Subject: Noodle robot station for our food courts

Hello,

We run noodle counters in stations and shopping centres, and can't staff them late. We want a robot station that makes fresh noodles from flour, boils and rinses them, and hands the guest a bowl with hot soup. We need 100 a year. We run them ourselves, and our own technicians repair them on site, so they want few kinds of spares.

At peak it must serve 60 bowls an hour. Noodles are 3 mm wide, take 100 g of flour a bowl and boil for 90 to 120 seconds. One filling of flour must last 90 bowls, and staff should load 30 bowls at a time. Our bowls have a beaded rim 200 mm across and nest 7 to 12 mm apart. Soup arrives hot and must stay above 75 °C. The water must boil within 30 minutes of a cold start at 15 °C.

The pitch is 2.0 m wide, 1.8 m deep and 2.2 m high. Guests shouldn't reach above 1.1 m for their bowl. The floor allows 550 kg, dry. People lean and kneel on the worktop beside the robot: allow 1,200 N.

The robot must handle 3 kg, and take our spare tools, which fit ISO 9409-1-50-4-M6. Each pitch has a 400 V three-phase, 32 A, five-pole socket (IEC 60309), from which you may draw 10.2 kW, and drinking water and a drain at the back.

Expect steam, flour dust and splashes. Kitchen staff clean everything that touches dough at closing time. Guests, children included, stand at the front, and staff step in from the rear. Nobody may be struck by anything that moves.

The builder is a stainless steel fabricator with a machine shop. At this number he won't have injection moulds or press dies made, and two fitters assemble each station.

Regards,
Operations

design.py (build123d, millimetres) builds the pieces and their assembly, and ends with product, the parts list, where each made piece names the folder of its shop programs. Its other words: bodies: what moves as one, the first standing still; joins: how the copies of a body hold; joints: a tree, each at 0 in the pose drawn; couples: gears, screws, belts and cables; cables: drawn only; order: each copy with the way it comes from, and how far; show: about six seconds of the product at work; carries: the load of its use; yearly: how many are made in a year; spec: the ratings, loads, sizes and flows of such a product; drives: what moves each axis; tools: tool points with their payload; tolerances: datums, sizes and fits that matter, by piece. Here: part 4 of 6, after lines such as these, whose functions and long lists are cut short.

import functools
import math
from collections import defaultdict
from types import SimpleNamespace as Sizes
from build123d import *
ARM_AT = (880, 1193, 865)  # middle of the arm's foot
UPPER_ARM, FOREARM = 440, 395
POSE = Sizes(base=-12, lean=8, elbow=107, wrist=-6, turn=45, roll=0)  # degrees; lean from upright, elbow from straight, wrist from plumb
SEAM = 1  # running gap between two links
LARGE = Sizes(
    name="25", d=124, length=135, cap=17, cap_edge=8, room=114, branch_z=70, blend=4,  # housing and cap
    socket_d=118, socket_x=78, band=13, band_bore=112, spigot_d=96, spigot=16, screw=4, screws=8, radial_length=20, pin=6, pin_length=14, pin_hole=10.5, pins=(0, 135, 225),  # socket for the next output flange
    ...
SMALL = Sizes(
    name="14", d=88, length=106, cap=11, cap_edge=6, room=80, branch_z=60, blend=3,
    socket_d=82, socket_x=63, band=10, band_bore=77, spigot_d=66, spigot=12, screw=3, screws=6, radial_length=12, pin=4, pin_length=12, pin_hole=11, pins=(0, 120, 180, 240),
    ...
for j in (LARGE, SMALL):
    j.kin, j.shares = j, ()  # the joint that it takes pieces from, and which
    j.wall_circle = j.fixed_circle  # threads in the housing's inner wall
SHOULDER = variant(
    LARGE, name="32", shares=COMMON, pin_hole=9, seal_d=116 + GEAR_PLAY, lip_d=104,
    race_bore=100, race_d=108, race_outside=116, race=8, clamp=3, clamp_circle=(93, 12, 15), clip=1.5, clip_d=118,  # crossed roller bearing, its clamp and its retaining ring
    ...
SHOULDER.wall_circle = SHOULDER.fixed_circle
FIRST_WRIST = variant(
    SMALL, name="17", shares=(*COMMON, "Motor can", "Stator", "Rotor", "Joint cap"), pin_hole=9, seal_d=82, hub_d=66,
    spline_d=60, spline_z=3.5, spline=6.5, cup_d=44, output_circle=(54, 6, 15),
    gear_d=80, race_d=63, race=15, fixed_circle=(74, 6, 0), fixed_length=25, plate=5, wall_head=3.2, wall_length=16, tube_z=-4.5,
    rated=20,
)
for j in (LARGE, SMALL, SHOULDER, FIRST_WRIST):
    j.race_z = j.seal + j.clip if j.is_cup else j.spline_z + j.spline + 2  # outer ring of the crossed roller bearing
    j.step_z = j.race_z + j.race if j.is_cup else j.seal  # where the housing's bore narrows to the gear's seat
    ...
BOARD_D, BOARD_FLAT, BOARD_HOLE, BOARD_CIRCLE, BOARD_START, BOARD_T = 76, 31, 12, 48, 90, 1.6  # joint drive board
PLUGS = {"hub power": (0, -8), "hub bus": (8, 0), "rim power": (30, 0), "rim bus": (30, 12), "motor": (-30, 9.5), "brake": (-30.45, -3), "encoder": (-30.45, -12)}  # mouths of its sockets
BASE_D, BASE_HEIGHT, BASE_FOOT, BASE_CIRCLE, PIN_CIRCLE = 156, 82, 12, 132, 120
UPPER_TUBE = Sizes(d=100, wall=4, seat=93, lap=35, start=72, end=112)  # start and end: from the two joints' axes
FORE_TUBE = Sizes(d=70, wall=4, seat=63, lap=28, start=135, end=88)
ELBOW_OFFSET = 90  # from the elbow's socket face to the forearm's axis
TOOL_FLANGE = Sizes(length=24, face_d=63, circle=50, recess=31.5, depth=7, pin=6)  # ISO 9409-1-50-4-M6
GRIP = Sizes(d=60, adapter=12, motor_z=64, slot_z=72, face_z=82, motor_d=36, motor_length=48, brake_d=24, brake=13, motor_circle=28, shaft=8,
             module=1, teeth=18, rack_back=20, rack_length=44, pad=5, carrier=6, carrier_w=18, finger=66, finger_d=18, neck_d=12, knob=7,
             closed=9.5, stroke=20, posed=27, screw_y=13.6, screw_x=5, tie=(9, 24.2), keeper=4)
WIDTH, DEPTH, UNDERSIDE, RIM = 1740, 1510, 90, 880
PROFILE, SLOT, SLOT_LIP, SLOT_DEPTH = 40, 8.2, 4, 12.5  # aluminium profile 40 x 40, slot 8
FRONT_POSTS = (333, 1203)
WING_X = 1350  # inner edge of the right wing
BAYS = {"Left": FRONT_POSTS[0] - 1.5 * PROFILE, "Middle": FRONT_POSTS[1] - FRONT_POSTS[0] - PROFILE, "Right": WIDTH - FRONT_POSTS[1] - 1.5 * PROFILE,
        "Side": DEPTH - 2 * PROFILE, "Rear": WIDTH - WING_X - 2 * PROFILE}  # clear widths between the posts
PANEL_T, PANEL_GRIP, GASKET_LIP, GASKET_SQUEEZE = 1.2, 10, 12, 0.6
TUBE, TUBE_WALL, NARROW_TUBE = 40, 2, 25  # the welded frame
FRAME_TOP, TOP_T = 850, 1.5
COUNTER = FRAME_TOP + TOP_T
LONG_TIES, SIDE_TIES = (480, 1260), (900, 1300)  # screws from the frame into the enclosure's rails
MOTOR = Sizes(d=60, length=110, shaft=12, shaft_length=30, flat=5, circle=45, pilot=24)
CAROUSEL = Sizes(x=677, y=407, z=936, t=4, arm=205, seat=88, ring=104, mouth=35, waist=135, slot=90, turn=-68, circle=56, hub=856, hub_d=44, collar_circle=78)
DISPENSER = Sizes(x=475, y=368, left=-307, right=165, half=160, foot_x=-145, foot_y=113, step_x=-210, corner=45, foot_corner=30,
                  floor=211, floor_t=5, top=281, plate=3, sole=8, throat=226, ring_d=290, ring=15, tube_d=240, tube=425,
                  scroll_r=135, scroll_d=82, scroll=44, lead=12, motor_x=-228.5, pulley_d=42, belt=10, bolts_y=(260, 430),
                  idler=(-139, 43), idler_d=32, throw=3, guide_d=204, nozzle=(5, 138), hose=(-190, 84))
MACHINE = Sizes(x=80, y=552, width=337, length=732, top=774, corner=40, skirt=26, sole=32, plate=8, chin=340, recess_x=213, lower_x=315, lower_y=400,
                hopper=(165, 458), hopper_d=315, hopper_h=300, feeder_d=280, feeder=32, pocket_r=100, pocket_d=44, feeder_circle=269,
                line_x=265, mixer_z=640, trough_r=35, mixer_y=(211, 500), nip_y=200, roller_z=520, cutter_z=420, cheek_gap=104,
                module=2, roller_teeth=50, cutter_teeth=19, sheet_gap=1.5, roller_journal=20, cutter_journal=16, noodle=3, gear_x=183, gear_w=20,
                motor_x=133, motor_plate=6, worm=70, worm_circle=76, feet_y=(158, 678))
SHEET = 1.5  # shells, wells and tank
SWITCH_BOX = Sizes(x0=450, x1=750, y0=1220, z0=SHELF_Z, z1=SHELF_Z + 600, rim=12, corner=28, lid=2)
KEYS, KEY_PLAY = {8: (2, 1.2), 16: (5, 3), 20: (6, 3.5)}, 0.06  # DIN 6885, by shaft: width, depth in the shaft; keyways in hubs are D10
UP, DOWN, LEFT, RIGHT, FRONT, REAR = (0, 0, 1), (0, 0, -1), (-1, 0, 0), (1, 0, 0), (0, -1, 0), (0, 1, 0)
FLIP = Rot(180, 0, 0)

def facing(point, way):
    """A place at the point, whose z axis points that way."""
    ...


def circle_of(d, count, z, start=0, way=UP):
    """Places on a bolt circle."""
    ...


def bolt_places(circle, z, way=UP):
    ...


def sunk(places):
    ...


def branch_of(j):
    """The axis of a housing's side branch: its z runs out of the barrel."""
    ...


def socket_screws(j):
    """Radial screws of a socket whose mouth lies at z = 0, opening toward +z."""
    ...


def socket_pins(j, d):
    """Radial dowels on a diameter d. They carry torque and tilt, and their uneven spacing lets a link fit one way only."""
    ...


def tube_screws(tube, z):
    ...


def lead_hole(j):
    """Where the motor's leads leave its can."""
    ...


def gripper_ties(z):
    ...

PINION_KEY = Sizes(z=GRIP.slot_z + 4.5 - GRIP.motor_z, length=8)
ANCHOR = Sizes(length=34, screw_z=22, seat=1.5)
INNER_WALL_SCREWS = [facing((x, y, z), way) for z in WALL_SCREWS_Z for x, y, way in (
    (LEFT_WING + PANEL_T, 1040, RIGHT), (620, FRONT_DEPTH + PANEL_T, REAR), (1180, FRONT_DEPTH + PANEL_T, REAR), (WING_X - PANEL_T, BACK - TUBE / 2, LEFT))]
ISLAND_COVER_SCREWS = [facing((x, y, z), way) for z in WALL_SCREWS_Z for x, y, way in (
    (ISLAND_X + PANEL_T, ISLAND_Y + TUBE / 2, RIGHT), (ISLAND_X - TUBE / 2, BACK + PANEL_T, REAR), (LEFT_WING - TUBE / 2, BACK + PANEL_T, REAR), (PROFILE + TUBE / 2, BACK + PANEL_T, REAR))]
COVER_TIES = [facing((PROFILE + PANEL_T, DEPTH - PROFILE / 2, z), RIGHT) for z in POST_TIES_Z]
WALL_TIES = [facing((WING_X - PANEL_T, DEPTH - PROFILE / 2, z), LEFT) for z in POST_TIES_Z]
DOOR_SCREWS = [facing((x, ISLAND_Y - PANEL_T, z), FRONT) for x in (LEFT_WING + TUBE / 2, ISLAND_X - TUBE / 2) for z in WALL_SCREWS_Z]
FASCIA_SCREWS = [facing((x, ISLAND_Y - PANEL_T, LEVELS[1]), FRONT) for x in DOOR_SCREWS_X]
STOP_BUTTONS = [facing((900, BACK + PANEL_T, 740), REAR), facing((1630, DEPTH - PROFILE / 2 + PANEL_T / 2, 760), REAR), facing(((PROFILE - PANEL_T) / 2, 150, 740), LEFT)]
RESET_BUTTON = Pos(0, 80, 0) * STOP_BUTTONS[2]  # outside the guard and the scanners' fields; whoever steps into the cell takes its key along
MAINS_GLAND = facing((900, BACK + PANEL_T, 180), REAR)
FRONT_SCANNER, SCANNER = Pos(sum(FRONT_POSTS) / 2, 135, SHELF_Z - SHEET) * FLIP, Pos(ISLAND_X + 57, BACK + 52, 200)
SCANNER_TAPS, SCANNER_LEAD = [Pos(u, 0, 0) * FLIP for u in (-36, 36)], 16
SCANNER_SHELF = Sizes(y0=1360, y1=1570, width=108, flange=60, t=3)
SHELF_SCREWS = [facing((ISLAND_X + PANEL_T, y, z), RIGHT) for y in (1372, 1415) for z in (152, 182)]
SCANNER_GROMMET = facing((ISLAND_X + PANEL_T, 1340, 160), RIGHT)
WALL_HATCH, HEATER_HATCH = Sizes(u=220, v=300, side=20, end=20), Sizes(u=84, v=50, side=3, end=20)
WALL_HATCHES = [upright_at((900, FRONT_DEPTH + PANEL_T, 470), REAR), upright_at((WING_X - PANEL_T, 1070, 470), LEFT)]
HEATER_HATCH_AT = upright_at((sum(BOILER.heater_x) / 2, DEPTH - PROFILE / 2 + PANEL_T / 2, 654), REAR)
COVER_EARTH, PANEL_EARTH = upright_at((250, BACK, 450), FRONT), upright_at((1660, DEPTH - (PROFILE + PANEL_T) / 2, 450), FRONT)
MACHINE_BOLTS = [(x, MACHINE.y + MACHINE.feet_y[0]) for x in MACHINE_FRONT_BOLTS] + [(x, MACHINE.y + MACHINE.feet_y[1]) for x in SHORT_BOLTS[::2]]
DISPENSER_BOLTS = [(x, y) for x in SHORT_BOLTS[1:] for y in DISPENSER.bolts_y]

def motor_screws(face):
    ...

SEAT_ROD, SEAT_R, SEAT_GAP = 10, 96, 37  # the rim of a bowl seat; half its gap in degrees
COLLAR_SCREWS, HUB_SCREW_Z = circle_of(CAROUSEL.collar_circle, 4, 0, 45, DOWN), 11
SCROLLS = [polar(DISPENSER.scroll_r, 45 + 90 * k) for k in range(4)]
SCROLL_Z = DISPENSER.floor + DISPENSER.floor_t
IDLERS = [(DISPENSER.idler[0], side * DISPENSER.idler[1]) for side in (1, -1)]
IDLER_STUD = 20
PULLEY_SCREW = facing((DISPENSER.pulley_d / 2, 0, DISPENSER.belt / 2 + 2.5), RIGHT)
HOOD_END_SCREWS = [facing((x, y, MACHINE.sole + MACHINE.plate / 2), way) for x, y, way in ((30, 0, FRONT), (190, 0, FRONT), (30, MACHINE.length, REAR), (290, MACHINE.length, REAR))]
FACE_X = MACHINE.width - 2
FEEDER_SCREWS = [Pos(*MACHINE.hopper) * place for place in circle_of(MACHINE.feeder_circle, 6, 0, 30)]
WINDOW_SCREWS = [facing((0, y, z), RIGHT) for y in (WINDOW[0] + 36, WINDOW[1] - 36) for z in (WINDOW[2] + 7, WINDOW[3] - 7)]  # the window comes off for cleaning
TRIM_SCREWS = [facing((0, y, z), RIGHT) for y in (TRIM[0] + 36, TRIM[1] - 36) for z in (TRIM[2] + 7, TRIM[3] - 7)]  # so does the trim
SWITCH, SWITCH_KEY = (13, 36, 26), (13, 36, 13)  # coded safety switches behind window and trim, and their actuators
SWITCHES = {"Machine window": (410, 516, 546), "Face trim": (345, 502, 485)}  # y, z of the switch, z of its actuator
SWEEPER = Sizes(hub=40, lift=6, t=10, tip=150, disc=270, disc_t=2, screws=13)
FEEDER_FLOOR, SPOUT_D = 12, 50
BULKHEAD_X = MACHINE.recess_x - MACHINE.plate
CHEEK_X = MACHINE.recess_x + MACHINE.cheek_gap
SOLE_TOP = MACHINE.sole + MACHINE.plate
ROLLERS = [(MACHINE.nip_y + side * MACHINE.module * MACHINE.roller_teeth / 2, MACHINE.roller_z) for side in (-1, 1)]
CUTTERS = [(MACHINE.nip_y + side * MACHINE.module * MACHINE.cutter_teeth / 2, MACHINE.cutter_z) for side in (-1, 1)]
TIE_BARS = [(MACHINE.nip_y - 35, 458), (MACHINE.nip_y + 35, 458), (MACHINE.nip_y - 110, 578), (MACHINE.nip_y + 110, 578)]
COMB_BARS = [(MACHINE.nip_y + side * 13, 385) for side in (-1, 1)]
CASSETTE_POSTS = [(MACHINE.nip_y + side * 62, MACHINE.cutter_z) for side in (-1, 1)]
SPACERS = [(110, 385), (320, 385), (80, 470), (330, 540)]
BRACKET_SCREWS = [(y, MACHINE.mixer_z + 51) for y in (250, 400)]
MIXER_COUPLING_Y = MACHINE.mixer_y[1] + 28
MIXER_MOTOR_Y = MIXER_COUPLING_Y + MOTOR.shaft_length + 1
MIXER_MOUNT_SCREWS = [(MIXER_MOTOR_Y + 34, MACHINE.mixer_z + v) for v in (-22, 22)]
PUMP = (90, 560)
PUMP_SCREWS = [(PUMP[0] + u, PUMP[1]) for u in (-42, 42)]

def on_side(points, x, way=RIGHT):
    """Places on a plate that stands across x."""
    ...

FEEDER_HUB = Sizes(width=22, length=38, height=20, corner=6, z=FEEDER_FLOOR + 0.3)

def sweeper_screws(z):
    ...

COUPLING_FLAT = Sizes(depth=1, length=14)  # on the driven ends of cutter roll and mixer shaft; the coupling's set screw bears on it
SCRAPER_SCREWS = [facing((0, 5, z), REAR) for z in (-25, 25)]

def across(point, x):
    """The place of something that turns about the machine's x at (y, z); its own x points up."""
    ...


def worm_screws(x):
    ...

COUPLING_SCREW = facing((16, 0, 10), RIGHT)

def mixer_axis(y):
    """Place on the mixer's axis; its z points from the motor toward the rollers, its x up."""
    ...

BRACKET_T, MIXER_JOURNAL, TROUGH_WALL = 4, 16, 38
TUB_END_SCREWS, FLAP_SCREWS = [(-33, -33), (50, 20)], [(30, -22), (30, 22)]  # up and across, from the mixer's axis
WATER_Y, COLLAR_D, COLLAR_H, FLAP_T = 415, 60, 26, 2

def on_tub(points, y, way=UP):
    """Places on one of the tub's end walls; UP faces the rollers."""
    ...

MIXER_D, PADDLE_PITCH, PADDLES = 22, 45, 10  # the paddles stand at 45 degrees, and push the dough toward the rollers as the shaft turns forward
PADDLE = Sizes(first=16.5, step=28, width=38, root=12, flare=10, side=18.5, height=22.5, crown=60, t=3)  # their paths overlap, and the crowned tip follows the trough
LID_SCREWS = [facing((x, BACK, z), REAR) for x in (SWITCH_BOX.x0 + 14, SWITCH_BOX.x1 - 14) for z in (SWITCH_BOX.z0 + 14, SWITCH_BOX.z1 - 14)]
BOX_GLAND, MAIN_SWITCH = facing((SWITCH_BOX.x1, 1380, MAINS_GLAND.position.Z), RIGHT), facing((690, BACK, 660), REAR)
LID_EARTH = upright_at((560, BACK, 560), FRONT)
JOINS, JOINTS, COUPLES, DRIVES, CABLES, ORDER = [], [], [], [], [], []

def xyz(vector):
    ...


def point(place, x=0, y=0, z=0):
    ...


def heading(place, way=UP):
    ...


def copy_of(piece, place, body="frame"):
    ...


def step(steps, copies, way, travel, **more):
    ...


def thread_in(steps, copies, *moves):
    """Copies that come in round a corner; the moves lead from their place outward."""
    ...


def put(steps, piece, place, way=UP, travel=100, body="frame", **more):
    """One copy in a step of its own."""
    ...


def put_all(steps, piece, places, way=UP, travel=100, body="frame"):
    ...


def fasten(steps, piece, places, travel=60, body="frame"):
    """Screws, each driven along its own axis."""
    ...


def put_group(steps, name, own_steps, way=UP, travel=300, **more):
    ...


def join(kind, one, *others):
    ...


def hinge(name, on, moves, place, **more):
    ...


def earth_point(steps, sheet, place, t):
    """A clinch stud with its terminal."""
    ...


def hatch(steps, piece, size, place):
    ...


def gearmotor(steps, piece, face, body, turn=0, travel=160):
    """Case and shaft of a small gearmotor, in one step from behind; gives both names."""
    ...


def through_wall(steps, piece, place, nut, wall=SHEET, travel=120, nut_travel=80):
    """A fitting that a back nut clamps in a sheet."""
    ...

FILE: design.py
# ---------------------------------------------------------------- carousel and dispenser
def lay_out_carousel():
    c, body = CAROUSEL, "carousel"
    face = Pos(c.x, c.y, FRAME_TOP - 3)
    motor = gearmotor(ORDER, "Gearmotor", face, body, c.turn)
    fasten(ORDER, "Button screw M5x12", motor_screws(Pos(c.x, c.y, COUNTER)))
    turning = Pos(c.x, c.y, 0) * Rot(0, 0, c.turn)
    put(ORDER, "Carousel collar", Pos(c.x, c.y, COUNTER), UP, 60)
    for place in COLLAR_SCREWS:
        thread_in(ORDER, [copy_of("Button screw M5x16", face * place)], (0, 0, -200), (0, -500, 0))
    put(ORDER, "Carousel hub", turning * Pos(0, 0, c.hub), UP, 90, body)
    fasten(ORDER, "Set screw M6x12", [turning * facing((MOTOR.flat + 12, 0, c.hub + HUB_SCREW_Z), RIGHT)], 50, body)
    steps = []
    plate = put(steps, "Carousel plate", turning * Pos(0, 0, c.z), body=body)
    rims = [turning * Rot(0, 0, 120 * k) * Pos(c.arm, 0, c.z + c.t + SEAT_ROD / 2) for k in range(3)]
    join("weld", plate, *put_all(steps, "Seat rim", rims, UP, 30, body))
    put_group(ORDER, "carousel", steps, UP, 60)
    fasten(ORDER, "Countersunk screw M5x12", sunk([turning * place for place in circle_of(c.circle, 4, c.z + c.t, 45)]), 40, body)
    hinge("carousel", "frame", body, face)
    DRIVES.append({"joint": "carousel", "by": motor, "rated": 6, "peak": 12, "speed": 90})

def lay_out_dispenser():
    d, steps = DISPENSER, []
    at = Pos(d.x, d.y, COUNTER)
    sole = put(steps, "Dispenser sole", at)
    wall, back = put(steps, "Foot wall", at, UP, 230), put(steps, "Foot back", at, LEFT, 50)
    floor = put(steps, "Head floor", at)
    for one in (sole, floor):
        join("weld", one, wall, back)  # TIG, ground smooth
    join("weld", wall, back)
    join("weld", floor, *put_all(steps, "Throat liner", [at * Rot(0, 0, 90 * k) for k in range(4)]))
    face = at * Pos(d.motor_x, 0, d.floor)
    motor = gearmotor(steps, "Gearmotor", face, "scroll drive", travel=260)
    fasten(steps, "Button screw M5x12", motor_screws(face * Pos(0, 0, d.floor_t)))
    driver = put(steps, "Motor pulley", at * Pos(d.motor_x, 0, SCROLL_Z + 3.2), UP, 60, "scroll drive")
    fasten(steps, "Set screw M4x10", [at * Pos(d.motor_x, 0, SCROLL_Z + 3.2) * PULLEY_SCREW * Pos(0, 0, MOTOR.flat + 10 - d.pulley_d / 2)], 25, "scroll drive")
    hinge("scroll drive", "frame", "scroll drive", face)
    DRIVES.append({"joint": "scroll drive", "by": motor, "rated": 6, "peak": 12, "speed": 300})
    for n, (x, y) in enumerate(SCROLLS, 1):
        seat, body, own = at * Pos(x, y, SCROLL_Z), f"scroll {n}", []
        put(steps, "Scroll sleeve", seat)
        timed = seat * Rot(0, 0, 45 + 90 * (n - 1))
        put(own, "Scroll", timed * Pos(0, 0, 0.2), body=body)
        pulley = put(own, "Scroll pulley", timed * Pos(0, 0, 2.2), DOWN, 40, body)
        fasten(own, "Set screw M4x12", [timed * Pos(0, 0, 2.2) * PULLEY_SCREW * Pos(0, 0, -2)], 25, body)
        put_group(steps, body, own, UP, 100)
        hinge(body, "frame", body, seat)
        COUPLES.append({"follows": body, "drive": "scroll drive", "between": [pulley, driver], "belt": "Toothed belt-1"})
    for n, (x, y) in enumerate(IDLERS, 1):
        seat, body = at * Pos(x, y, SCROLL_Z), f"belt idler {n}"
        pair = [copy_of("Idler stud", seat), copy_of("Idler roller", seat, body)]
        step(steps, pair, UP, 100)
        fasten(steps, "Cap screw M6x25", [seat * Pos(d.throw, 0, IDLER_STUD)], 80)
        hinge(body, "frame", body, seat)
        COUPLES.append({"follows": body, "drive": "scroll drive", "between": [pair[1], driver], "belt": "Toothed belt-1", "crossed": True})
    join("snap", put(steps, "Hose grommet", at * Pos(*d.hose, SCROLL_Z), UP, 80), floor)
    through_wall(steps, "Soup nozzle", at * Pos(*d.nozzle, d.floor) * FLIP, "Nut M12x1", d.floor_t, 40, 80)
    steps.append({"put": [copy_of("Toothed belt", at * Pos(0, 0, SCROLL_Z + 5.2))], "in_place": "wound"})  # an endless belt, laid over the pulleys
    lid = []
    top = put(lid, "Head top", at)
    walls = [put(lid, piece, at, DOWN, 100) for piece in ("Head wall", "Head back")]
    join("weld", top, *walls)
    join("weld", *walls)
    put_group(steps, "dispenser lid", lid, UP, 100)
    collar = put(steps, "Throat ring", at * Pos(0, 0, d.top + d.plate))
    fasten(steps, "Cap screw M5x80", [at * facing((x, y, d.floor), DOWN) for x, y in SCROLLS], 100)
    own = []
    tube = put(own, "Bowl tube", at * Pos(0, 0, d.top + d.plate + 5))
    join("glue", tube, *put_all(own, "Bowl guide", [at * Rot(0, 0, 90 * k) for k in range(4)], DOWN, 450))  # acrylic cement
    put_group(steps, "bowl tube", own, UP, 100)
    join("glue", tube, collar)  # silicone
    put_group(ORDER, "dispenser", steps, UP, 200)
    fasten(ORDER, "Cap screw M8x50", [facing((x, y, FRAME_TOP - TUBE), DOWN) for x, y in DISPENSER_BOLTS], 70)


# ---------------------------------------------------------------- noodle machine
def lay_out_machine():
    m, steps = MACHINE, []
    at = Pos(m.x, m.y, COUNTER)
    sole = put(steps, "Machine sole", at)
    join("weld", sole, *put_all(steps, "Machine foot", [Pos(x, y, COUNTER) for x, y in MACHINE_BOLTS], DOWN, 50))
    bulkhead, cover = put(steps, "Bulkhead", at), put(steps, "Lower cover", at, RIGHT, 150)
    join("weld", sole, bulkhead, cover)
    join("weld", put(steps, "Outlet plate", at, RIGHT, 150), bulkhead, cover)
    join("weld", put(steps, "Outlet guide", at, RIGHT, 150), bulkhead)

    def bush_in(own, kind, plate, centres, inner):
        for centre in centres:
            place = at * across(centre, m.recess_x) if inner else at * across(centre, CHEEK_X) * FLIP
            join("press", put(own, f"{kind} bush", place, heading(place), 150), plate)

    def blade(own, piece, centre, n):
        """A tie bar with its scraper or comb, built aside; gives the group's name."""
        place, aside = at * across(centre, m.recess_x + m.cheek_gap / 2) * Rot(180 * (n == 0), 0, 0), []
        put(aside, "Tie bar", place)
        put(aside, piece, place, heading(place, REAR), 20)
        fasten(aside, "Button screw M4x8", [place * Pos(0, 1, 0) * screw for screw in SCRAPER_SCREWS], 20)
        own.append({"group": f"{piece.lower()} {n + 1}", "steps": aside})
        return f"@{piece.lower()} {n + 1}"

    def gear_pair(own, kind, journal, driver, follower):
        width, depth = KEYS[journal]
        gears = []
        for body in (follower, driver):
            key = axes[body] * Pos(journal / 2 - depth, 0, m.gear_x + m.gear_w / 2)
            put(own, f"{kind} gear key", key, heading(key, RIGHT), 8, body)
        for body in (follower, driver):
            gears.append(put(own, f"{kind} gear", axes[body] * Pos(0, 0, m.gear_x), LEFT, 200, body))
            join("glue", gears[-1], shafts[body])  # retaining compound; the key drives
            hinge(body, "frame", body, axes[body] * Pos(0, 0, m.recess_x))
        COUPLES.append({"follows": follower, "drive": driver, "ratio": -1, "between": gears})

    def coupling_hub(own, piece, place, screw, sunk_by, body):
        put(own, piece, place, heading(place, DOWN), 40, body)
        fasten(own, screw, [place * COUPLING_SCREW * Pos(0, 0, -sunk_by)], 30, body)

    # rollers, between bulkhead and cheek; they are brushed in place, from the window and from below
    rolls = [("idle roller", "Idle roller", ROLLERS[0], 90 + 180 / m.roller_teeth), ("rollers", "Driven roller", ROLLERS[1], 90),
             ("cutter", "Driven cutter roll", CUTTERS[0], -90), ("idle cutter", "Idle cutter roll", CUTTERS[1], -90)]
    axes = {body: at * across(centre, 0) * Rot(0, 0, turn) for body, _, centre, turn in rolls}
    shafts = {body: copy_of(piece, axes[body], body) for body, piece, *_ in rolls}
    bush_in(steps, "Roller", bulkhead, ROLLERS, True)
    step(steps, [shafts["idle roller"], shafts["rollers"]], RIGHT, 300)
    for n, centre in enumerate(TIE_BARS[:2]):
        step(steps, [blade(steps, "Scraper", centre, n)], RIGHT, 150)
    put_all(steps, "Tie bar", [at * across(centre, m.recess_x + m.cheek_gap / 2) for centre in TIE_BARS[2:] + CASSETTE_POSTS], RIGHT, 150)
    fasten(steps, "Button screw M6x16", [at * place for place in on_side(TIE_BARS + CASSETTE_POSTS, BULKHEAD_X, LEFT)], 40)
    own = []
    bush_in(own, "Roller", put(own, "Cheek", at), ROLLERS, False)
    put_group(steps, "cheek", own, RIGHT, 40)
    fasten(steps, "Button screw M6x16", [at * place for place in on_side(TIE_BARS, CHEEK_X + m.plate)], 40)
    gear_pair(steps, "Roller", m.roller_journal, "rollers", "idle roller")
    key = axes["rollers"] * Pos(m.roller_journal / 2 - KEYS[m.roller_journal][1], 0, m.motor_x - m.worm / 2)
    put(steps, "Worm key", key, heading(key, RIGHT), 20, "rollers")
    put_all(steps, "Spacer", [at * across(centre, m.motor_x + m.motor_plate) for centre in SPACERS], LEFT, 100)
    own, coupling = [], axes["cutter"] * Pos(0, 0, m.motor_x + MOTOR.shaft_length + 1)
    put(own, "Motor plate", at)
    face = at * across(CUTTERS[0], m.motor_x)
    cutter_motor = gearmotor(own, "Gearmotor", face, "cutter", -90)
    fasten(own, "Button screw M5x16", motor_screws(face * Pos(0, 0, m.motor_plate)), 40)
    coupling_hub(own, "Motor coupling", coupling * FLIP, "Set screw M5x10", 1, "cutter")
    face = at * across(ROLLERS[1], m.motor_x)
    worm = [copy_of("Worm gearmotor", face), copy_of("Worm gearmotor hub", axes["rollers"] * Pos(0, 0, m.motor_x), "rollers")]
    step(own, worm, LEFT, 60)
    fasten(own, "Button screw M6x16", [at * place for place in worm_screws(m.motor_x + m.motor_plate)], 40)
    put_group(steps, "roll drives", own, LEFT, 200)
    fasten(steps, "Cap screw M6x80", [at * place for place in on_side(SPACERS, m.motor_x, LEFT)], 150)
    DRIVES.extend([{"joint": "rollers", "by": worm, "rated": 45, "peak": 70, "speed": 120}, {"joint": "cutter", "by": cutter_motor, "rated": 6, "peak": 12, "speed": 300}])

    # cutter cassette
    cassette, pair, own = [], [], []
    bush_in(cassette, "Cutter", put(cassette, "Cassette back", at), CUTTERS, True)
    step(pair, [shafts["cutter"]], UP, 50)
    step(pair, [shafts["idle cutter"]], REAR, 50)
    put_group(cassette, "cutter rolls", pair, RIGHT, 300)
    for n, centre in enumerate(COMB_BARS):
        thread_in(cassette, [blade(cassette, "Comb", centre, n)], (0, 0, -8), (150, 0, 0))
    fasten(cassette, "Button screw M6x16", [at * place for place in on_side(COMB_BARS, BULKHEAD_X, LEFT)], 40)
    bush_in(own, "Cutter", put(own, "Cassette front", at), CUTTERS, False)
    put_group(cassette, "cassette front", own, RIGHT, 40)
    fasten(cassette, "Button screw M6x16", [at * place for place in on_side(COMB_BARS, CHEEK_X + m.plate)], 40)
    gear_pair(cassette, "Cutter", m.cutter_journal, "cutter", "idle cutter")
    coupling_hub(cassette, "Coupling", coupling, "Set screw M5x8", COUPLING_FLAT.depth, "cutter")

    # mixer: its motor stays on the bulkhead
    face, coupling = at * mixer_axis(MIXER_MOTOR_Y), at * mixer_axis(MIXER_COUPLING_Y)
    put(steps, "Mixer mount", at, RIGHT, 150)
    fasten(steps, "Button screw M6x12", [at * place for place in on_side(MIXER_MOUNT_SCREWS, m.recess_x + BRACKET_T)], 120)
    motor = gearmotor(steps, "Mixer gearmotor", face, "mixer")
    fasten(steps, "Button screw M5x12", motor_screws(face * Pos(0, 0, BRACKET_T)), 20)
    coupling_hub(steps, "Motor coupling", coupling * FLIP, "Set screw M5x10", 1, "mixer")
    hinge("mixer", "frame", "mixer", face)
    DRIVES.append({"joint": "mixer", "by": motor, "rated": 2, "peak": 4, "speed": 2400})
    tub, rotor, own, (y0, y1) = [], [], [], m.mixer_y
    bracket, trough = put(tub, "Mixer bracket", at), put(tub, "Trough", at, DOWN, 100)
    join("weld", trough, bracket)
    join("press", put(tub, "Mixer bush", at * mixer_axis(y0 + BRACKET_T) * FLIP, REAR, 300), bracket)  # the shaft's shoulders keep both bushes in
    shaft = put(rotor, "Mixer shaft", at * mixer_axis(y1), body="mixer")
    for k in range(PADDLES):
        seat = at * mixer_axis(y1) * Pos(0, 0, PADDLE.first + PADDLE.step * k) * Rot(0, 0, 90 * k) * Pos(MIXER_D / 2, 0, 0) * Rot(90 + PADDLE_PITCH, 0, 0)
        join("weld", put(rotor, "Paddle", seat, heading(seat, RIGHT), 30, "mixer"), shaft)
    put_group(tub, "mixer shaft", rotor, REAR, 320)
    join("press", put(own, "Tub end", at * mixer_axis(y1)), put(own, "Mixer bush", at * mixer_axis(y1), FRONT, 30))
    put_group(tub, "tub end", own, REAR, 40)
    fasten(tub, "Button screw M5x8", [at * place for place in on_tub(TUB_END_SCREWS, y1 + BRACKET_T, DOWN)], 40)
    coupling_hub(tub, "Coupling", coupling, "Set screw M5x8", COUPLING_FLAT.depth, "mixer")
    for piece, y in (("Outlet flap", y0), ("Flap strip", y0 - FLAP_T)):
        put(tub, piece, at * mixer_axis(y), FRONT, 30)
    fasten(tub, "Button screw M5x8", [at * place for place in on_tub(FLAP_SCREWS, y0 - 2 * FLAP_T)], 30)
    own = []
    lid = put(own, "Tub lid", at)
    join("weld", lid, put(own, "Flour collar", at * Pos(m.line_x, m.hopper[1], m.mixer_z + TROUGH_WALL + SHEET)))
    put_group(tub, "tub lid", own, UP, 50)
    join("rests", lid, trough)
    put(steps, "Water pump", at * Pos(*PUMP, SOLE_TOP), LEFT, 200)
    fasten(steps, "Button screw M5x10", [at * Pos(x, y, SOLE_TOP + 3) for x, y in PUMP_SCREWS])

    # hood, with feeder and hopper
    own = []
    hood, side, face_sheet = put(own, "Hood", at), put(own, "Hood side", at, LEFT, 30), put(own, "Machine face", at, RIGHT, 30)
    join("weld", hood, side, face_sheet)
    front = at * Pos(m.width, 0, 0)
    join("press", face_sheet, *put_all(own, "Clinch nut M4", [at * Pos(FACE_X, 0, 0) * place * FLIP for place in WINDOW_SCREWS + TRIM_SCREWS], LEFT, 20))
    join("glue", face_sheet, *put_all(own, "Guard switch", [at * Pos(FACE_X - SWITCH[0], y, z) for y, z, _ in SWITCHES.values()], LEFT, 20))  # bonded, against tampering
    join("snap", face_sheet, *[put(own, piece, front, RIGHT, 60) for piece in ("Touch display", "Keypad", "Code reader")])
    feeder, seat = [], at * Pos(*m.hopper, m.top - SHEET - m.feeder)
    bowl = put(feeder, "Feeder bowl", seat)
    join("glue", put(feeder, "Flour spout", seat * Pos(m.pocket_r, 0, -32), DOWN, 50), bowl)
    motor = gearmotor(feeder, "Gearmotor", seat, "feeder")
    fasten(feeder, "Countersunk screw M5x20", sunk(motor_screws(seat * Pos(0, 0, FEEDER_FLOOR))))
    put(feeder, "Feeder wheel", seat * Pos(0, 0, FEEDER_FLOOR + 0.1), UP, 40, "feeder")
    put(feeder, "Feeder hub", seat * Pos(0, 0, FEEDER_HUB.z), UP, 40, "feeder")
    put_group(own, "feeder", feeder, DOWN, 800)
    floor = put(own, "Hopper floor", at * Pos(0, 0, m.top))
    fasten(own, "Countersunk screw M4x16", sunk([at * Pos(0, 0, m.top + 4) * place for place in FEEDER_SCREWS]))
    stack = seat * Pos(0, 0, FEEDER_HUB.z + FEEDER_HUB.height)
    for piece, t in (("Sweeper hub", SWEEPER.lift), ("Sweeper", SWEEPER.t), ("Relief disc", SWEEPER.disc_t)):
        put(own, piece, stack, UP, 40, "feeder")
        stack *= Pos(0, 0, t)
    fasten(own, "Button screw M5x30", [stack * place for place in sweeper_screws(0)], 50, "feeder")
    hopper = put(own, "Hopper", at * Pos(*m.hopper, m.top + 4))
    join("glue", hopper, floor)  # a fillet of food-grade silicone
    hinge("feeder", "frame", "feeder", seat)
    DRIVES.append({"joint": "feeder", "by": motor, "rated": 6, "peak": 12, "speed": 120})
    put_group(steps, "hood", own, UP, 800)
    fasten(steps, "Button screw M4x10", [at * place for place in HOOD_END_SCREWS], 30)

    # what comes out for washing goes in through the face, and the two covers after it
    steps.append({"group": "mixer", "steps": tub})
    thread_in(steps, ["@mixer"], (0, -9, 0), (200, 0, 0))
    fasten(steps, "Thumb screw M6x12", [at * place for place in on_side(BRACKET_SCREWS, m.recess_x + BRACKET_T)], 140)
    put_group(steps, "cutter cassette", cassette, RIGHT, 200)
    fasten(steps, "Thumb screw M6x16", [at * place for place in on_side(CASSETTE_POSTS, CHEEK_X + m.plate)], 40)
    for piece, t, screw, places in (("Machine window", 4, "Black screw M4x8", WINDOW_SCREWS), ("Face trim", SHEET, "Button screw M4x8", TRIM_SCREWS)):
        own, (y, _, z) = [], SWITCHES[piece]
        cover = put(own, piece, front)
        join("glue", cover, put(own, "Switch actuator", front * Pos(-SWITCH_KEY[0], y, z), LEFT, 20))
        if piece == "Machine window":
            join("glue", cover, put(own, "Window handle", front * Pos(t, 0, 0), RIGHT, 30))
        put_group(steps, piece.lower(), own, RIGHT, 30)
        fasten(steps, screw, [front * Pos(t, 0, 0) * place for place in places], 20)
    put_group(ORDER, "noodle machine", steps, UP, 200)
    fasten(ORDER, "Cap screw M8x55", [facing((x, y, FRAME_TOP - TUBE), DOWN) for x, y in MACHINE_BOLTS], 100)
    own, top = [], at * Pos(*m.hopper, m.top + 4 + m.hopper_h)
    lid = put(own, "Hopper lid", top)
    join("glue", lid, put(own, "Lid spigot", top, DOWN, 20))  # solvent cement
    put_group(ORDER, "hopper lid", own, UP, 100)
    join("rests", lid, hopper)


# ---------------------------------------------------------------- walls and enclosure
def lay_out_walls():
    ORDER.append({"put": [copy_of("Island door", Pos()), copy_of("Island fascia", Pos())], "from": FRONT, "travel": 100})
    fasten(ORDER, "Black tapping screw", DOOR_SCREWS + FASCIA_SCREWS, 40)
    steps = []
    cover = put(steps, "Island cover", Pos())
    earth_point(steps, cover, COVER_EARTH, PANEL_T)
    through_wall(steps, "Stop button", STOP_BUTTONS[0], "Button nut", PANEL_T, 60, 60)
    through_wall(steps, "Cable gland", MAINS_GLAND, "Gland nut", PANEL_T, 40, 30)
    join("snap", put(steps, "Cover grommet", SCANNER_GROMMET, RIGHT, 20), cover)
    ORDER.append({"group": "island cover", "steps": steps})
    thread_in(ORDER, ["@island cover"], (20, 20, 0), (0, 500, 0))
    fasten(ORDER, "Tapping screw", ISLAND_COVER_SCREWS, 40)
    steps = []
    earth_point(steps, put(steps, "Switch box lid", Pos()), LID_EARTH, SWITCH_BOX.lid)
    put(steps, "Main switch", MAIN_SWITCH, FRONT, 30)
    put(steps, "Switch handle", MAIN_SWITCH * Pos(0, 0, SWITCH_BOX.lid), REAR, 30)
    put_group(ORDER, "switch box lid", steps, REAR, 100)
    fasten(ORDER, "Tapping screw", [place * Pos(0, 0, SWITCH_BOX.lid) for place in LID_SCREWS], 40)
    fasten(ORDER, "Tapping screw", INNER_WALL_SCREWS, 40)
    for place in WALL_HATCHES:
        hatch(ORDER, "Wall hatch", WALL_HATCH, place)
    steps = []
    put(steps, "Scanner shelf", Pos())
    put(steps, "Safety scanner", SCANNER, UP, 60)
    fasten(steps, "Button screw M4x10", [SCANNER * tap * Pos(0, 0, SCANNER_SHELF.t) for tap in SCANNER_TAPS], 60)
    put_group(ORDER, "scanner", steps, RIGHT, 100)
    fasten(ORDER, "Tapping screw", [place * Pos(0, 0, SCANNER_SHELF.t) for place in SHELF_SCREWS], 120)


def lay_out_inner_wall():
    put(ORDER, "Inner wall", Pos(), UP, 800)


def lay_out_enclosure():
    half = PROFILE / 2
    left, right, front, back, wing = half, WIDTH - half, half, DEPTH - half, WING_X + half
    corners = [(left, front), (right, front), (left, back), (right, back), (wing, back)]
    put_all(ORDER, "Corner post", [Pos(x, y, UNDERSIDE) for x, y in corners], UP, 900)

    def rail(piece, start, way, length, z, ties=(), inward=None):
        """A rail with its end screws and slot nuts, built aside; the screws' heads slide down the posts' slots."""
        steps, place = [], Plane(origin=(*start, z), x_dir=UP, z_dir=way).location
        name = put(steps, piece, place)
        nuts = [facing(Vector(*at, z) + Vector(inward) * (half - SLOT_LIP), inward) for at in ties]
        for nut in nuts[::-1]:
            put(steps, "Slot nut", Plane(origin=nut.position, x_dir=way, z_dir=inward).location, xyz(-Vector(way)), round((nut.position - place.position).dot(Vector(way))) + 30)
        return steps, name, [place * Pos(0, 0, -SLOT_LIP) * FLIP, place * Pos(0, 0, length + SLOT_LIP)], nuts

    def lower(steps, name, screws):
        fasten(steps, "Button screw M8x20", screws, 30)
        put_group(ORDER, name.lower(), steps, UP, 820)

    low, high = UNDERSIDE + half, RIM - half
    bays = [("Left", (PROFILE, front), RIGHT, BAYS["Left"]), ("Middle", (FRONT_POSTS[0] + half, front), RIGHT, BAYS["Middle"]), ("Right", (FRONT_POSTS[1] + half, front), RIGHT, BAYS["Right"]),
            ("Side", (left, PROFILE), REAR, BAYS["Side"]), ("Side", (right, PROFILE), REAR, BAYS["Side"]), ("Rear", (WING_X + PROFILE, back), RIGHT, BAYS["Rear"])]
    steps, name, screws, ties = rail("Front rail", (PROFILE, front), RIGHT, WIDTH - 2 * PROFILE, low, [(x, front) for x in LONG_TIES], REAR)
    for x, way in zip(FRONT_POSTS, (LEFT, RIGHT)):
        own = []
        post = put(own, "Middle post", Pos(x, front, UNDERSIDE + PROFILE))
        fasten(own, "Button screw M8x20", [facing((x, front, UNDERSIDE + PROFILE - SLOT_LIP), DOWN)], 30)
        put_group(steps, post.lower(), own, way, 600)
    lower(steps, name, screws)
    for (kind, start, way, length), inward in zip(bays[3:], (RIGHT, LEFT, None)):
        steps, name, screws, nuts = rail(f"{kind} rail", start, way, length, low, [(start[0], y) for y in SIDE_TIES] if inward else (), inward)
        lower(steps, name, screws)
        ties += nuts
    fasten(ORDER, "Cap screw M6x50", [nut * Pos(0, 0, SLOT_LIP + TUBE) for nut in ties], 60)
    for kind, start, way, length in bays:
        steps, place = [], Plane(origin=(*start, UNDERSIDE + PROFILE), x_dir=way, z_dir=Vector(way).cross(Vector(UP))).location
        panel = put(steps, "Left side panel" if start[0] == left else f"{kind} panel", place)
        steps.append({"put": [copy_of(f"{kind} panel gasket", place)], "in_place": "wound"})  # pushed on to the panel's edges
        if kind == "Rear":
            earth_point(steps, panel, PANEL_EARTH, PANEL_T)
        put_group(ORDER, panel.lower(), steps, UP, 800)
    hatch(ORDER, "Heater hatch", HEATER_HATCH, HEATER_HATCH_AT)
    for piece, place in (("Stop button", STOP_BUTTONS[1]), ("Stop button", STOP_BUTTONS[2]), ("Reset button", RESET_BUTTON)):
        out = Vector(heading(place))
        put(ORDER, piece, place, xyz(out), 60)
        thread_in(ORDER, [copy_of("Button nut", place * Pos(0, 0, -PANEL_T) * FLIP)], xyz(-75 * out), (0, 0, 45 - place.position.Z), xyz(200 * out))
    for (kind, start, way, length), inward in sorted(zip(bays, (REAR, REAR, REAR, RIGHT, LEFT, FRONT)), key=lambda bay: bay[0][0] != "Middle"):
        steps, name, screws, _ = rail(f"{kind} rail", start, way, length, high)
        along = Vector(UP).cross(Vector(inward))
        origin = Vector(*start, high) + Vector(way) * (length if along.dot(Vector(way)) < 0 else 0)
        join("snap", put(steps, f"{kind} counter seal", Plane(origin=origin, x_dir=UP, z_dir=along).location, inward, 20), name)
        inner = [screws.pop(-1 if kind == "Left" else 0)] if kind in ("Left", "Right") else []
        anchors = [Plane(origin=end.position, x_dir=UP, z_dir=heading(end)).location for end in inner]
        fasten(steps, "Rail anchor", anchors, 50)
        lower(steps, name, screws)
        fasten(ORDER, "Set screw M6x6", [anchor * facing((ANCHOR.seat + 6, 0, -ANCHOR.screw_z), RIGHT) for anchor in anchors], 40)
        TOP_RAILS.append(name)
    for tie in COVER_TIES + WALL_TIES:
        put(ORDER, "Slot nut", Plane(origin=point(tie, z=-PANEL_T - SLOT_LIP), x_dir=UP, z_dir=heading(tie)).location, UP, RIM + 30 - round(tie.position.Z))
        fasten(ORDER, "Button screw M6x12", [tie], 30)


TOP_RAILS = []


def lay_out_guards():
    _, left, right, left_side, right_side, rear = TOP_RAILS
    join("glue", put(ORDER, "Left guard", Pos(), UP, 800), left, left_side)  # glazing silicone
    join("glue", put(ORDER, "Right guard", Pos(), UP, 800), right, right_side, rear)


# ---------------------------------------------------------------- arm
LINKS = ["frame", "shoulder", "upper arm", "forearm", "wrist 1", "wrist 2", "hand"]
AXES = ["J1 base", "J2 shoulder", "J3 elbow", "J4 wrist 1", "J5 wrist 2", "J6 flange"]


def socket_mouth(j):
    return branch_of(j) * Pos(0, 0, j.socket_x)


def joint_places():
    """For each joint, the places of its housing and of its output flange."""
    gap, p = Pos(0, 0, SEAM), POSE
    o1 = Pos(ARM_AT) * Pos(0, 0, BASE_HEIGHT) * gap
    h1 = o1 * Rot(0, 0, p.base)
    o2 = h1 * socket_mouth(LARGE) * gap
    h2 = o2 * Rot(0, 0, 180 + p.lean)
    h3 = h2 * Pos(UPPER_ARM, 0, 0) * Rot(0, 0, 180)
    o3 = h3 * Rot(0, 0, p.elbow - 180)
    h4 = o3 * Pos(FOREARM, 0, SMALL.branch_z - SEAM - ELBOW_OFFSET) * Rot(0, 180, 0)
    o4 = h4 * Rot(0, 0, p.lean + p.elbow + p.wrist)
    h5 = o4 * (socket_mouth(SMALL) * gap).inverse()
    o5 = h5 * Rot(0, 0, p.turn + 90)
    h6 = o5 * (socket_mouth(SMALL) * gap).inverse()
    o6 = h6 * Rot(0, 0, p.roll + 90)
    return [(h1, o1), (h2, o2), (h3, o3), (h4, o4), (h5, o5), (h6, o6)]


JOINT_PLACES, JOINT_SIZES = joint_places(), [LARGE, SHOULDER, LARGE, FIRST_WRIST, SMALL, SMALL]
TOOL = JOINT_PLACES[5][1] * Pos(0, 0, -SEAM - TOOL_FLANGE.length) * FLIP
STRAIGHT = 180 - POSE.lean - POSE.elbow - POSE.wrist  # J4 where the wrist runs on in line with the forearm
# The axes have no stops: the controller keeps these ranges, and keeps the arm inside the pitch and off itself, the machine, the dispenser and the guards
RANGES = [(-180 - POSE.base, 180 - POSE.base), (-90 - POSE.lean, 90 - POSE.lean), (-160 - POSE.elbow, 160 - POSE.elbow), (STRAIGHT - 100, STRAIGHT + 100), (-180, 180), (-360, 360)]


def case_of(n):
    """The links that carry joint n's housing and its output flange."""
    return (LINKS[n + 1], LINKS[n]) if n < 2 else (LINKS[n], LINKS[n + 1])


def sized(j, piece):
    return f"{piece} {j.kin.name if piece in j.shares else j.name}"


def lay_out_hat_gear(steps, n, shaft):
    """Gear, bearing and output flange of joint n; gives the gear's copies, the cable tube, and the motor's turns to one of the flange."""
    (h, o), j, (case, out) = JOINT_PLACES[n], JOINT_SIZES[n], case_of(n)
    cap_side, out_side, flange_steps = heading(h), heading(h, DOWN), []
    if j.fixed_circle != j.wall_circle:
        fasten(steps, f"Cap screw M{j.screw}x{j.wall_length}", [h * p for p in bolt_places(j.wall_circle, j.plate_z + j.wall_head, DOWN)], 80, case)
    hat = put(steps, sized(j, "Flexspline"), h, out_side, 60, case)
    step(steps, [copy_of(f"Output bearing {j.name} inner ring", o, out), copy_of(f"Output bearing {j.name} outer ring", h, case)], out_side, 60)
    fasten(steps, f"Cap screw M{j.screw}x{j.fixed_length}", [h * p for p in bolt_places(j.fixed_circle, j.race_z, DOWN)], 80, case)
    cam = put(steps, sized(j, "Wave generator"), h, out_side, 40, f"J{n + 1} rotor")
    join("glue", shaft, cam)
    spline = put(steps, sized(j, "Circular spline"), o, out_side, 40, out)
    flange = put(flange_steps, sized(j, "Output flange"), o, body=out)
    tube = put(flange_steps, sized(j, "Cable tube"), o, cap_side, 30, out)
    join("glue", flange, tube)
    put_group(steps, f"J{n + 1} output", flange_steps, out_side, 150)
    fasten(steps, f"Cap screw M{j.screw}x{j.output_length}", [o * p for p in bolt_places(j.output_circle, j.head_z, DOWN)], 60, out)
    # the flexspline stands still in the housing, so the circular spline turns once in ratio + 1 turns of the motor
    return Sizes(cam=cam, fixed=hat, driven=spline, tube=tube, turns=j.ratio + 1)


def lay_out_cup_gear(steps, n, shaft, housing):
    """The same for a gear of the cup type. The rotor is turned slowly while the cup goes over the wave generator."""
    (h, o), j, (case, out) = JOINT_PLACES[n], JOINT_SIZES[n], case_of(n)
    cap_side, out_side, flange_steps = heading(h), heading(h, DOWN), []
    spline = put(steps, sized(j, "Circular spline"), h, out_side, 60, case)
    fasten(steps, f"Cap screw M{j.screw}x{j.fixed_length}", [h * p for p in bolt_places(j.fixed_circle, j.spline_z, DOWN)], 80, case)
    cam = put(steps, sized(j, "Wave generator"), h, out_side, 60, f"J{n + 1} rotor")
    join("glue", shaft, cam)
    flange = put(flange_steps, sized(j, "Output flange"), o, body=out)
    inner, outer = copy_of(f"Output bearing {j.name} inner ring", o, out), copy_of(f"Output bearing {j.name} outer ring", h, case)
    step(flange_steps, [inner, outer], cap_side, 30)
    put(flange_steps, sized(j, "Bearing clamp"), o, cap_side, 30, out)
    fasten(flange_steps, "Countersunk screw M3x12", sunk([o * p for p in bolt_places(j.clamp_circle, j.step_z + j.clamp)]), 30, out)
    cup = put(flange_steps, sized(j, "Flexspline"), o, cap_side, 40, out)
    fasten(flange_steps, f"Cap screw M{j.output_screw}x{j.output_length} with thread lock", [o * p for p in bolt_places(j.output_circle, j.head_z)], 70, out)
    tube = put(flange_steps, sized(j, "Cable tube"), o, cap_side, 60, out)
    join("glue", flange, tube)
    put_group(steps, f"J{n + 1} output", flange_steps, out_side, 150)
    join("glue", housing, outer)  # retaining compound takes up the play, and the ring locks it in
    join("snap", housing, put(steps, sized(j, "Retaining ring"), h, out_side, 40, case))
    # the circular spline stands still in the housing, so the flexspline turns back once in ratio turns of the motor
    return Sizes(cam=cam, fixed=spline, driven=cup, tube=tube, turns=-j.ratio)

def lay_out_joint(n, housing_piece):
    """Builds joint n in its housing; gives the steps and the housing's name. The cap screws of its gear are class 12.9."""
    (h, o), j, (case, out) = JOINT_PLACES[n], JOINT_SIZES[n], case_of(n)
    spin, cap_side, out_side = f"J{n + 1} rotor", heading(h), heading(h, DOWN)

    def bearing(steps, z, travel):
        pair = [copy_of(f"Bearing {j.bearing} inner ring", h * Pos(0, 0, z), spin), copy_of(f"Bearing {j.bearing} outer ring", h * Pos(0, 0, z), case)]
        step(steps, pair, out_side, travel)
        return pair

    module, rotor_steps = [], []
    can = put(module, sized(j, "Motor can"), h, body=case)
    join("glue", can, put(module, "Lead grommet", h * lead_hole(j) * Pos(0, 0, -0.25), heading(h, LEFT), 15, case))
    rear = bearing(module, j.rear_z, 60)
    stator = put(module, sized(j, "Stator"), h, out_side, 60, case)
    shaft = put(rotor_steps, sized(j, "Rotor shaft"), h, body=spin)
    rotor = put(rotor_steps, sized(j, "Rotor"), h, cap_side, 90, spin)
    front = bearing(rotor_steps, j.can_z - j.bearing_w, 60)
    put_group(module, spin, rotor_steps, out_side, 100)
    plate = put(module, sized(j, "Bearing plate"), h, out_side, 70, case)
    join("glue", can, stator)
    join("glue", shaft, rotor)  # retaining compound
    join("press", shaft, front[0], rear[0])
    join("press", plate, front[1])
    join("press", can, rear[1])

    steps = []
    housing = put(steps, housing_piece, h, body=case)
    put_group(steps, f"J{n + 1} module", module, out_side, 140)
    # the housing's bore centres each part of the gear; two guide studs in its threads line up their holes until the screws are in
    gear = lay_out_cup_gear(steps, n, shaft, housing) if j.is_cup else lay_out_hat_gear(steps, n, shaft)
    join("press", housing, put(steps, sized(j, "Lip seal"), h, out_side, 40, case))
    on_can = h * Pos(0, 0, j.brake_z - j.kin.brake_z)
    brake = [copy_of(sized(j, "Brake"), on_can, case), copy_of(sized(j, "Brake disc"), on_can, spin)]
    step(steps, brake, cap_side, 60)
    join("glue", shaft, brake[1])
    fasten(steps, f"Cap screw M3x{j.brake_length}", [h * p for p in circle_of(j.brake_circle, 3, j.brake_z + j.brake_length - 6)], 60, case)
    join("glue", shaft, put(steps, sized(j, "Motor encoder ring"), h * Pos(0, 0, j.encoder_z + 0.5), cap_side, 50, spin))
    reader = []
    join("press", *[put(reader, piece, h * Pos(0, 0, j.encoder_z), cap_side, 20, case) for piece in ("Encoder head", sized(j, "Tube bush"))])
    put_group(steps, f"J{n + 1} reader", reader, cap_side, 50)
    fasten(steps, f"Standoff M3x{j.posts}", [h * p for p in circle_of(BOARD_CIRCLE, 3, j.encoder_z + 2, BOARD_START)], 50, case)
    join("glue", gear.tube, put(steps, sized(j, "Output encoder ring"), o * Pos(0, 0, j.encoder_z + 8.5), cap_side, 40, out))
    put(steps, "Drive board", h * Pos(0, 0, j.board_z), cap_side, 30, case)
    fasten(steps, f"Standoff M3x{j.pillars}", [h * p for p in circle_of(BOARD_CIRCLE, 3, j.board_z + BOARD_T, BOARD_START)], 30, case)
    join("glue", housing, put(steps, sized(j, "Cap gasket"), h * Pos(0, 0, j.length), cap_side, 30, case))  # self-adhesive
    put(steps, sized(j, "Joint cap"), h, cap_side, 40, case)
    fasten(steps, f"White screw M3x{j.cap_screw}", sunk([h * p for p in circle_of(BOARD_CIRCLE, 3, j.top, BOARD_START)]), 30, case)

    hinge(AXES[n], LINKS[n], LINKS[n + 1], h, range=list(RANGES[n]))
    hinge(spin, case, spin, h * Pos(0, 0, j.stator_z))
    COUPLES.append({"follows": spin, "drive": AXES[n], "ratio": gear.turns * (-1 if n < 2 else 1), "between": [gear.cam, gear.fixed if n < 2 else gear.driven], "unit": True})
    DRIVES.append({"joint": AXES[n], "by": [stator, rotor], "rated": j.rated, "peak": j.peak, "speed": 180, "brake": True})
    return steps, housing


def close_socket(n, j, link):
    """Radial dowels and screws from a link into joint n's output flange, and the band over them."""
    mouth, body = JOINT_PLACES[n][1] * Pos(0, 0, -SEAM), LINKS[n] if n < 2 else LINKS[n + 1]
    pins = [mouth * p * Pos(0, 0, -0.5 - j.pin_length) for p in socket_pins(j, j.socket_d - 3)]
    join("press", link, *fasten(ORDER, f"Link dowel {j.pin}x{j.pin_length}", pins, 25, body))
    fasten(ORDER, f"Countersunk screw M{j.screw}x{j.radial_length}", sunk([mouth * p for p in socket_screws(j)]), 25, body)
    ORDER.append({"put": [copy_of(sized(j, "Seam band"), mouth, body)], "in_place": "opened"})


def lay_out_arm():
    (h1, o1), (h2, o2), (h3, o3), (h4, o4), (h5, o5), (h6, o6) = JOINT_PLACES
    housing = put(ORDER, "Arm base", Pos(ARM_AT), UP, 50)
    fasten(ORDER, "Cap screw M8x25", [Pos(ARM_AT) * p for p in circle_of(BASE_CIRCLE, 4, BASE_FOOT, 45)], 100)
    for n, piece in enumerate(("Base housing", "Shoulder housing")):
        below, (steps, housing) = housing, lay_out_joint(n, piece)
        put_group(ORDER, AXES[n], steps, heading(JOINT_PLACES[n][0]), 60)
        close_socket(n, LARGE, below)

    def link(piece, tube, span, start, first, n, housing_piece, body):
        """A link tube on the spigot of the first casting, and joint n on its other end."""
        name = put(ORDER, piece, start, heading(start), 60, body)
        steps, housing = lay_out_joint(n, housing_piece)
        put_group(ORDER, AXES[n], steps, heading(start), 60)
        join("glue", name, first, housing)  # structural epoxy
        ends = tube_screws(tube, tube.lap / 2) + tube_screws(tube, span - tube.start - tube.end - tube.lap / 2)
        fasten(ORDER, "White screw M4x10", sunk([start * p for p in ends]), 25, body)

    link("Upper arm tube", UPPER_TUBE, UPPER_ARM, h2 * branch_of(LARGE) * Pos(0, 0, UPPER_TUBE.start), housing, 2, "Elbow housing", "upper arm")
    elbow = put(ORDER, "Forearm elbow", o3 * Pos(0, 0, -SEAM), heading(o3, DOWN), 40, "forearm")
    close_socket(2, LARGE, elbow)
    link("Forearm tube", FORE_TUBE, FOREARM, o3 * Pos(FORE_TUBE.start, 0, -SEAM - ELBOW_OFFSET) * Rot(0, 90, 0), elbow, 3, "Forearm housing", "forearm")
    for n in (4, 5):
        steps, housing = lay_out_joint(n, "Wrist housing")
        put_group(ORDER, AXES[n], steps, heading(JOINT_PLACES[n - 1][1], DOWN), 40)
        close_socket(n - 1, SMALL, housing)
    flange = put(ORDER, "Tool flange", o6 * Pos(0, 0, -SEAM), heading(TOOL), 40, "hand")
    close_socket(5, SMALL, flange)


def lay_out_gripper():
    g, out, steps = GRIP, heading(TOOL), []
    aside, pin = [], TOOL * Pos(TOOL_FLANGE.circle / 2, 0, -7)  # the pin leaves with the gripper, and the flange is bare for other tools
    join("press", put(aside, "Gripper adapter", TOOL, body="hand"), put(aside, "Dowel pin 6x12", pin, heading(TOOL, DOWN), 30, "hand"))
    put_group(ORDER, "gripper adapter", aside, out, 30)
    fasten(ORDER, "Cap screw M6x16", [TOOL * p for p in circle_of(TOOL_FLANGE.circle, 4, g.adapter - 7, 45)], 40, "hand")
    put(steps, "Gripper body", TOOL, body="hand")
    face = TOOL * Pos(0, 0, g.motor_z)
    shaft, own = face * Rot(0, 0, 90), []
    motor = [copy_of("Gripper motor", face, "hand"), copy_of("Gripper motor shaft", shaft, "pinion")]
    step(own, motor, out, 100)
    put(own, "Pinion key", shaft * Pos(g.shaft / 2 - KEYS[g.shaft][1], 0, PINION_KEY.z), heading(shaft, RIGHT), 20, "pinion")
    put_group(steps, "gripper motor", own, heading(TOOL, DOWN), 100)
    fasten(steps, "Cap screw M3x10", [TOOL * p for p in circle_of(g.motor_circle, 2, g.slot_z - 3)], 40, "hand")
    pinion = put(steps, "Gripper pinion", TOOL * Pos(0, 0, g.slot_z + 1) * Rot(0, 0, 90), out, 30, "pinion")
    join("glue", pinion, motor[1])  # retaining compound; the key drives
    put_group(ORDER, "gripper", steps, out, 40)
    hinge("gripper", "hand", "pinion", face, range=[round(math.degrees((g.posed - c) / (g.module * g.teeth / 2))) for c in (g.closed + g.stroke, g.closed)])
    DRIVES.append({"joint": "gripper", "by": motor, "rated": 2.4, "peak": 3.5, "speed": 170, "brake": True})


def lay_out_jaws():
    g, out = GRIP, heading(TOOL)
    for n, side in enumerate((TOOL, TOOL * Rot(0, 0, 180)), 1):
        body, at = f"jaw {n}", side * Pos(g.posed, 0, 0)
        rack = put(ORDER, "Jaw rack", at * Pos(0, 0, g.slot_z + 0.05), out, 30, body)
        JOINTS.append({"name": body, "type": "slide", "on": "hand", "moves": body, "at": point(side, 0, g.screw_y, g.slot_z + 5), "axis": heading(side, RIGHT)})
        COUPLES.append({"follows": body, "drive": "gripper", "ratio": -math.radians(g.module * g.teeth / 2), "between": [rack, "Gripper pinion-1"]})
    put(ORDER, "Rack keeper", TOOL * Pos(0, 0, g.face_z), out, 30, "hand")  # the gearing is packed with food-grade grease
    fasten(ORDER, "Cap screw M4x80", [TOOL * p for p in gripper_ties(g.face_z + g.keeper)], 100, "hand")
    for n, side in enumerate((TOOL, TOOL * Rot(0, 0, 180)), 1):
        body, seat, steps = f"jaw {n}", side * Pos(g.posed, 0, g.face_z - 0.05 + g.pad), []
        put(steps, "Jaw carrier", seat, body=body)
        put(steps, "Finger", seat * Pos(0, 0, g.carrier), out, 20, body)
        fasten(steps, "Countersunk screw M6x16", sunk([seat * FLIP]), 30, body)
        put_group(ORDER, body, steps, out, 30)
        fasten(ORDER, "Cap screw M3x12", [seat * Pos(x, g.screw_y, g.carrier) for x in (-g.screw_x, g.screw_x)], 90, body)

# ---------------------------------------------------------------- cables and hoses
# In the cabinet they are tied to the frame every 200 mm, and each hose end has a clip; ties, clips and hose tails are left out
BLACK, RED, GREY, VIOLET, EARTH = "black rubber", "red rubber", "grey rubber", "#6a3d9a rubber", "#7fb51e rubber"


def leg(body, place, corners, radius):
    """Stations of a cable along a line with rounded corners, given in the axes of a place."""
    points = [Vector(point(place, *corner)) for corner in corners]
    ways = [(b - a).normalized() for a, b in zip(points, points[1:])]
    room = [(b - a).length * (0.98 if k in (0, len(ways) - 1) else 0.49) for k, (a, b) in enumerate(zip(points, points[1:]))]
    stations = [(points[0], ways[0])]
    for k, corner in enumerate(points[1:-1]):
        reach = min(radius * math.tan(math.radians(ways[k].get_angle(ways[k + 1]) / 2)), room[k], room[k + 1])
        stations += [(corner - ways[k] * reach, ways[k]), (corner + ways[k + 1] * reach, ways[k + 1])]
    stations.append((points[-1], ways[-1]))
    apart = [station for station, after in zip(stations[1:], stations[2:]) if (after[0] - station[0]).length > 1 and (station[0] - points[0]).length > 1]
    return [[body, xyz(at), xyz(way)] for at, way in [stations[0], *apart, stations[-1]]]


def backward(stations):
    return [[body, at, xyz(-Vector(way))] for body, at, way in stations[::-1]]


def cable(d, finish, *legs):
    CABLES.append({"d": d, "finish": finish, "through": [station for stations in legs for station in stations]})


def run(d, finish, *corners):
    """A cable or hose that lies still in the cabinet."""
    cable(d, finish, leg("frame", Pos(), corners, 4.5 * d))


# The arm's harness: diameter, colour, plug, place in the plug, and place in the bundle
# Each contact has a wire of its own. The crimped wires are threaded through the shafts first, and then clicked into their plugs
HARNESS = [(1.5, RED, "power", 3, (2, 0.2)), (1.5, RED, "power", 1, (0.8, 1.6)), (1.5, BLACK, "power", -1, (-0.8, 1.6)), (1.5, BLACK, "power", -3, (-2, 0.2)), (2, VIOLET, "bus", 0, (0, -1.3))]
PLUG_Z, WIRE_BEND = BOARD_T + 1.3, 8


def hub_leg(n, wire):
    """From the plug beside a board's centre hole, down the hollow shaft and out of the output flange; the wire twists in the shaft."""
    (h, o), j, (case, out), (_, _, plug, pin, (u, v)) = JOINT_PLACES[n], JOINT_SIZES[n], case_of(n), wire
    x, y = PLUGS["hub " + plug]
    z = j.board_z + PLUG_Z
    return leg(case, h, [(x + pin, y, z), (u, v, z), (u, v, j.encoder_z)], WIRE_BEND) + [[out, point(o, u, v, -4), heading(o, DOWN)]]


def rim_leg(n, wire):
    """From the plug at a board's edge, past the motor and into the housing's branch."""
    h, j, (_, _, plug, pin, (u, v)) = JOINT_PLACES[n][0], JOINT_SIZES[n], wire
    x, y = PLUGS["rim " + plug]
    z, side, lane = j.board_z + PLUG_Z, j.room / 2 - 2.8, pin or 5
    return leg(case_of(n)[0], h, [(x, y + pin, z), (side, 0.6 * y + pin, z), (side, lane, j.branch_z + v), (side + 10, u, j.branch_z + v)], WIRE_BEND)


def joint_leads(n):
    h, j, case = JOINT_PLACES[n][0], JOINT_SIZES[n], case_of(n)[0]
    z, side, lead_z = j.board_z + PLUG_Z, 3.5 - j.room / 2, j.rear_z - 3
    x, y = PLUGS["motor"]
    for k, finish in zip((-1, 0, 1), (RED, BLACK, GREY)):
        for twin in (-1, 1):
            u, w, pin = 1.3 * k, lead_z - 0.6 + 0.65 * twin, y + 4 * k + twin
            cable(1.3, finish, leg(case, h, [(4 - j.stator_d / 2, u, w), (side, u, w), (side, 0.7 * pin, z), (x, pin, z)], 6))
    x, y = PLUGS["brake"]
    start = -math.sqrt((j.brake_d / 2) ** 2 - y**2)
    cable(1.6, BLACK, leg(case, h, [(start, y, j.encoder_z - 4), (side, y, j.encoder_z - 4), (side, y, z), (x, y, z)], 6))
    x, y = PLUGS["encoder"]
    cable(1.2, GREY, leg(case, h, [(-23, -5, j.encoder_z + 2), (-23, -5, j.encoder_z + 8), (-BOARD_FLAT - 5, -9, j.encoder_z + 10), (-BOARD_FLAT - 5, -10, z), (x, y, z)], 5))
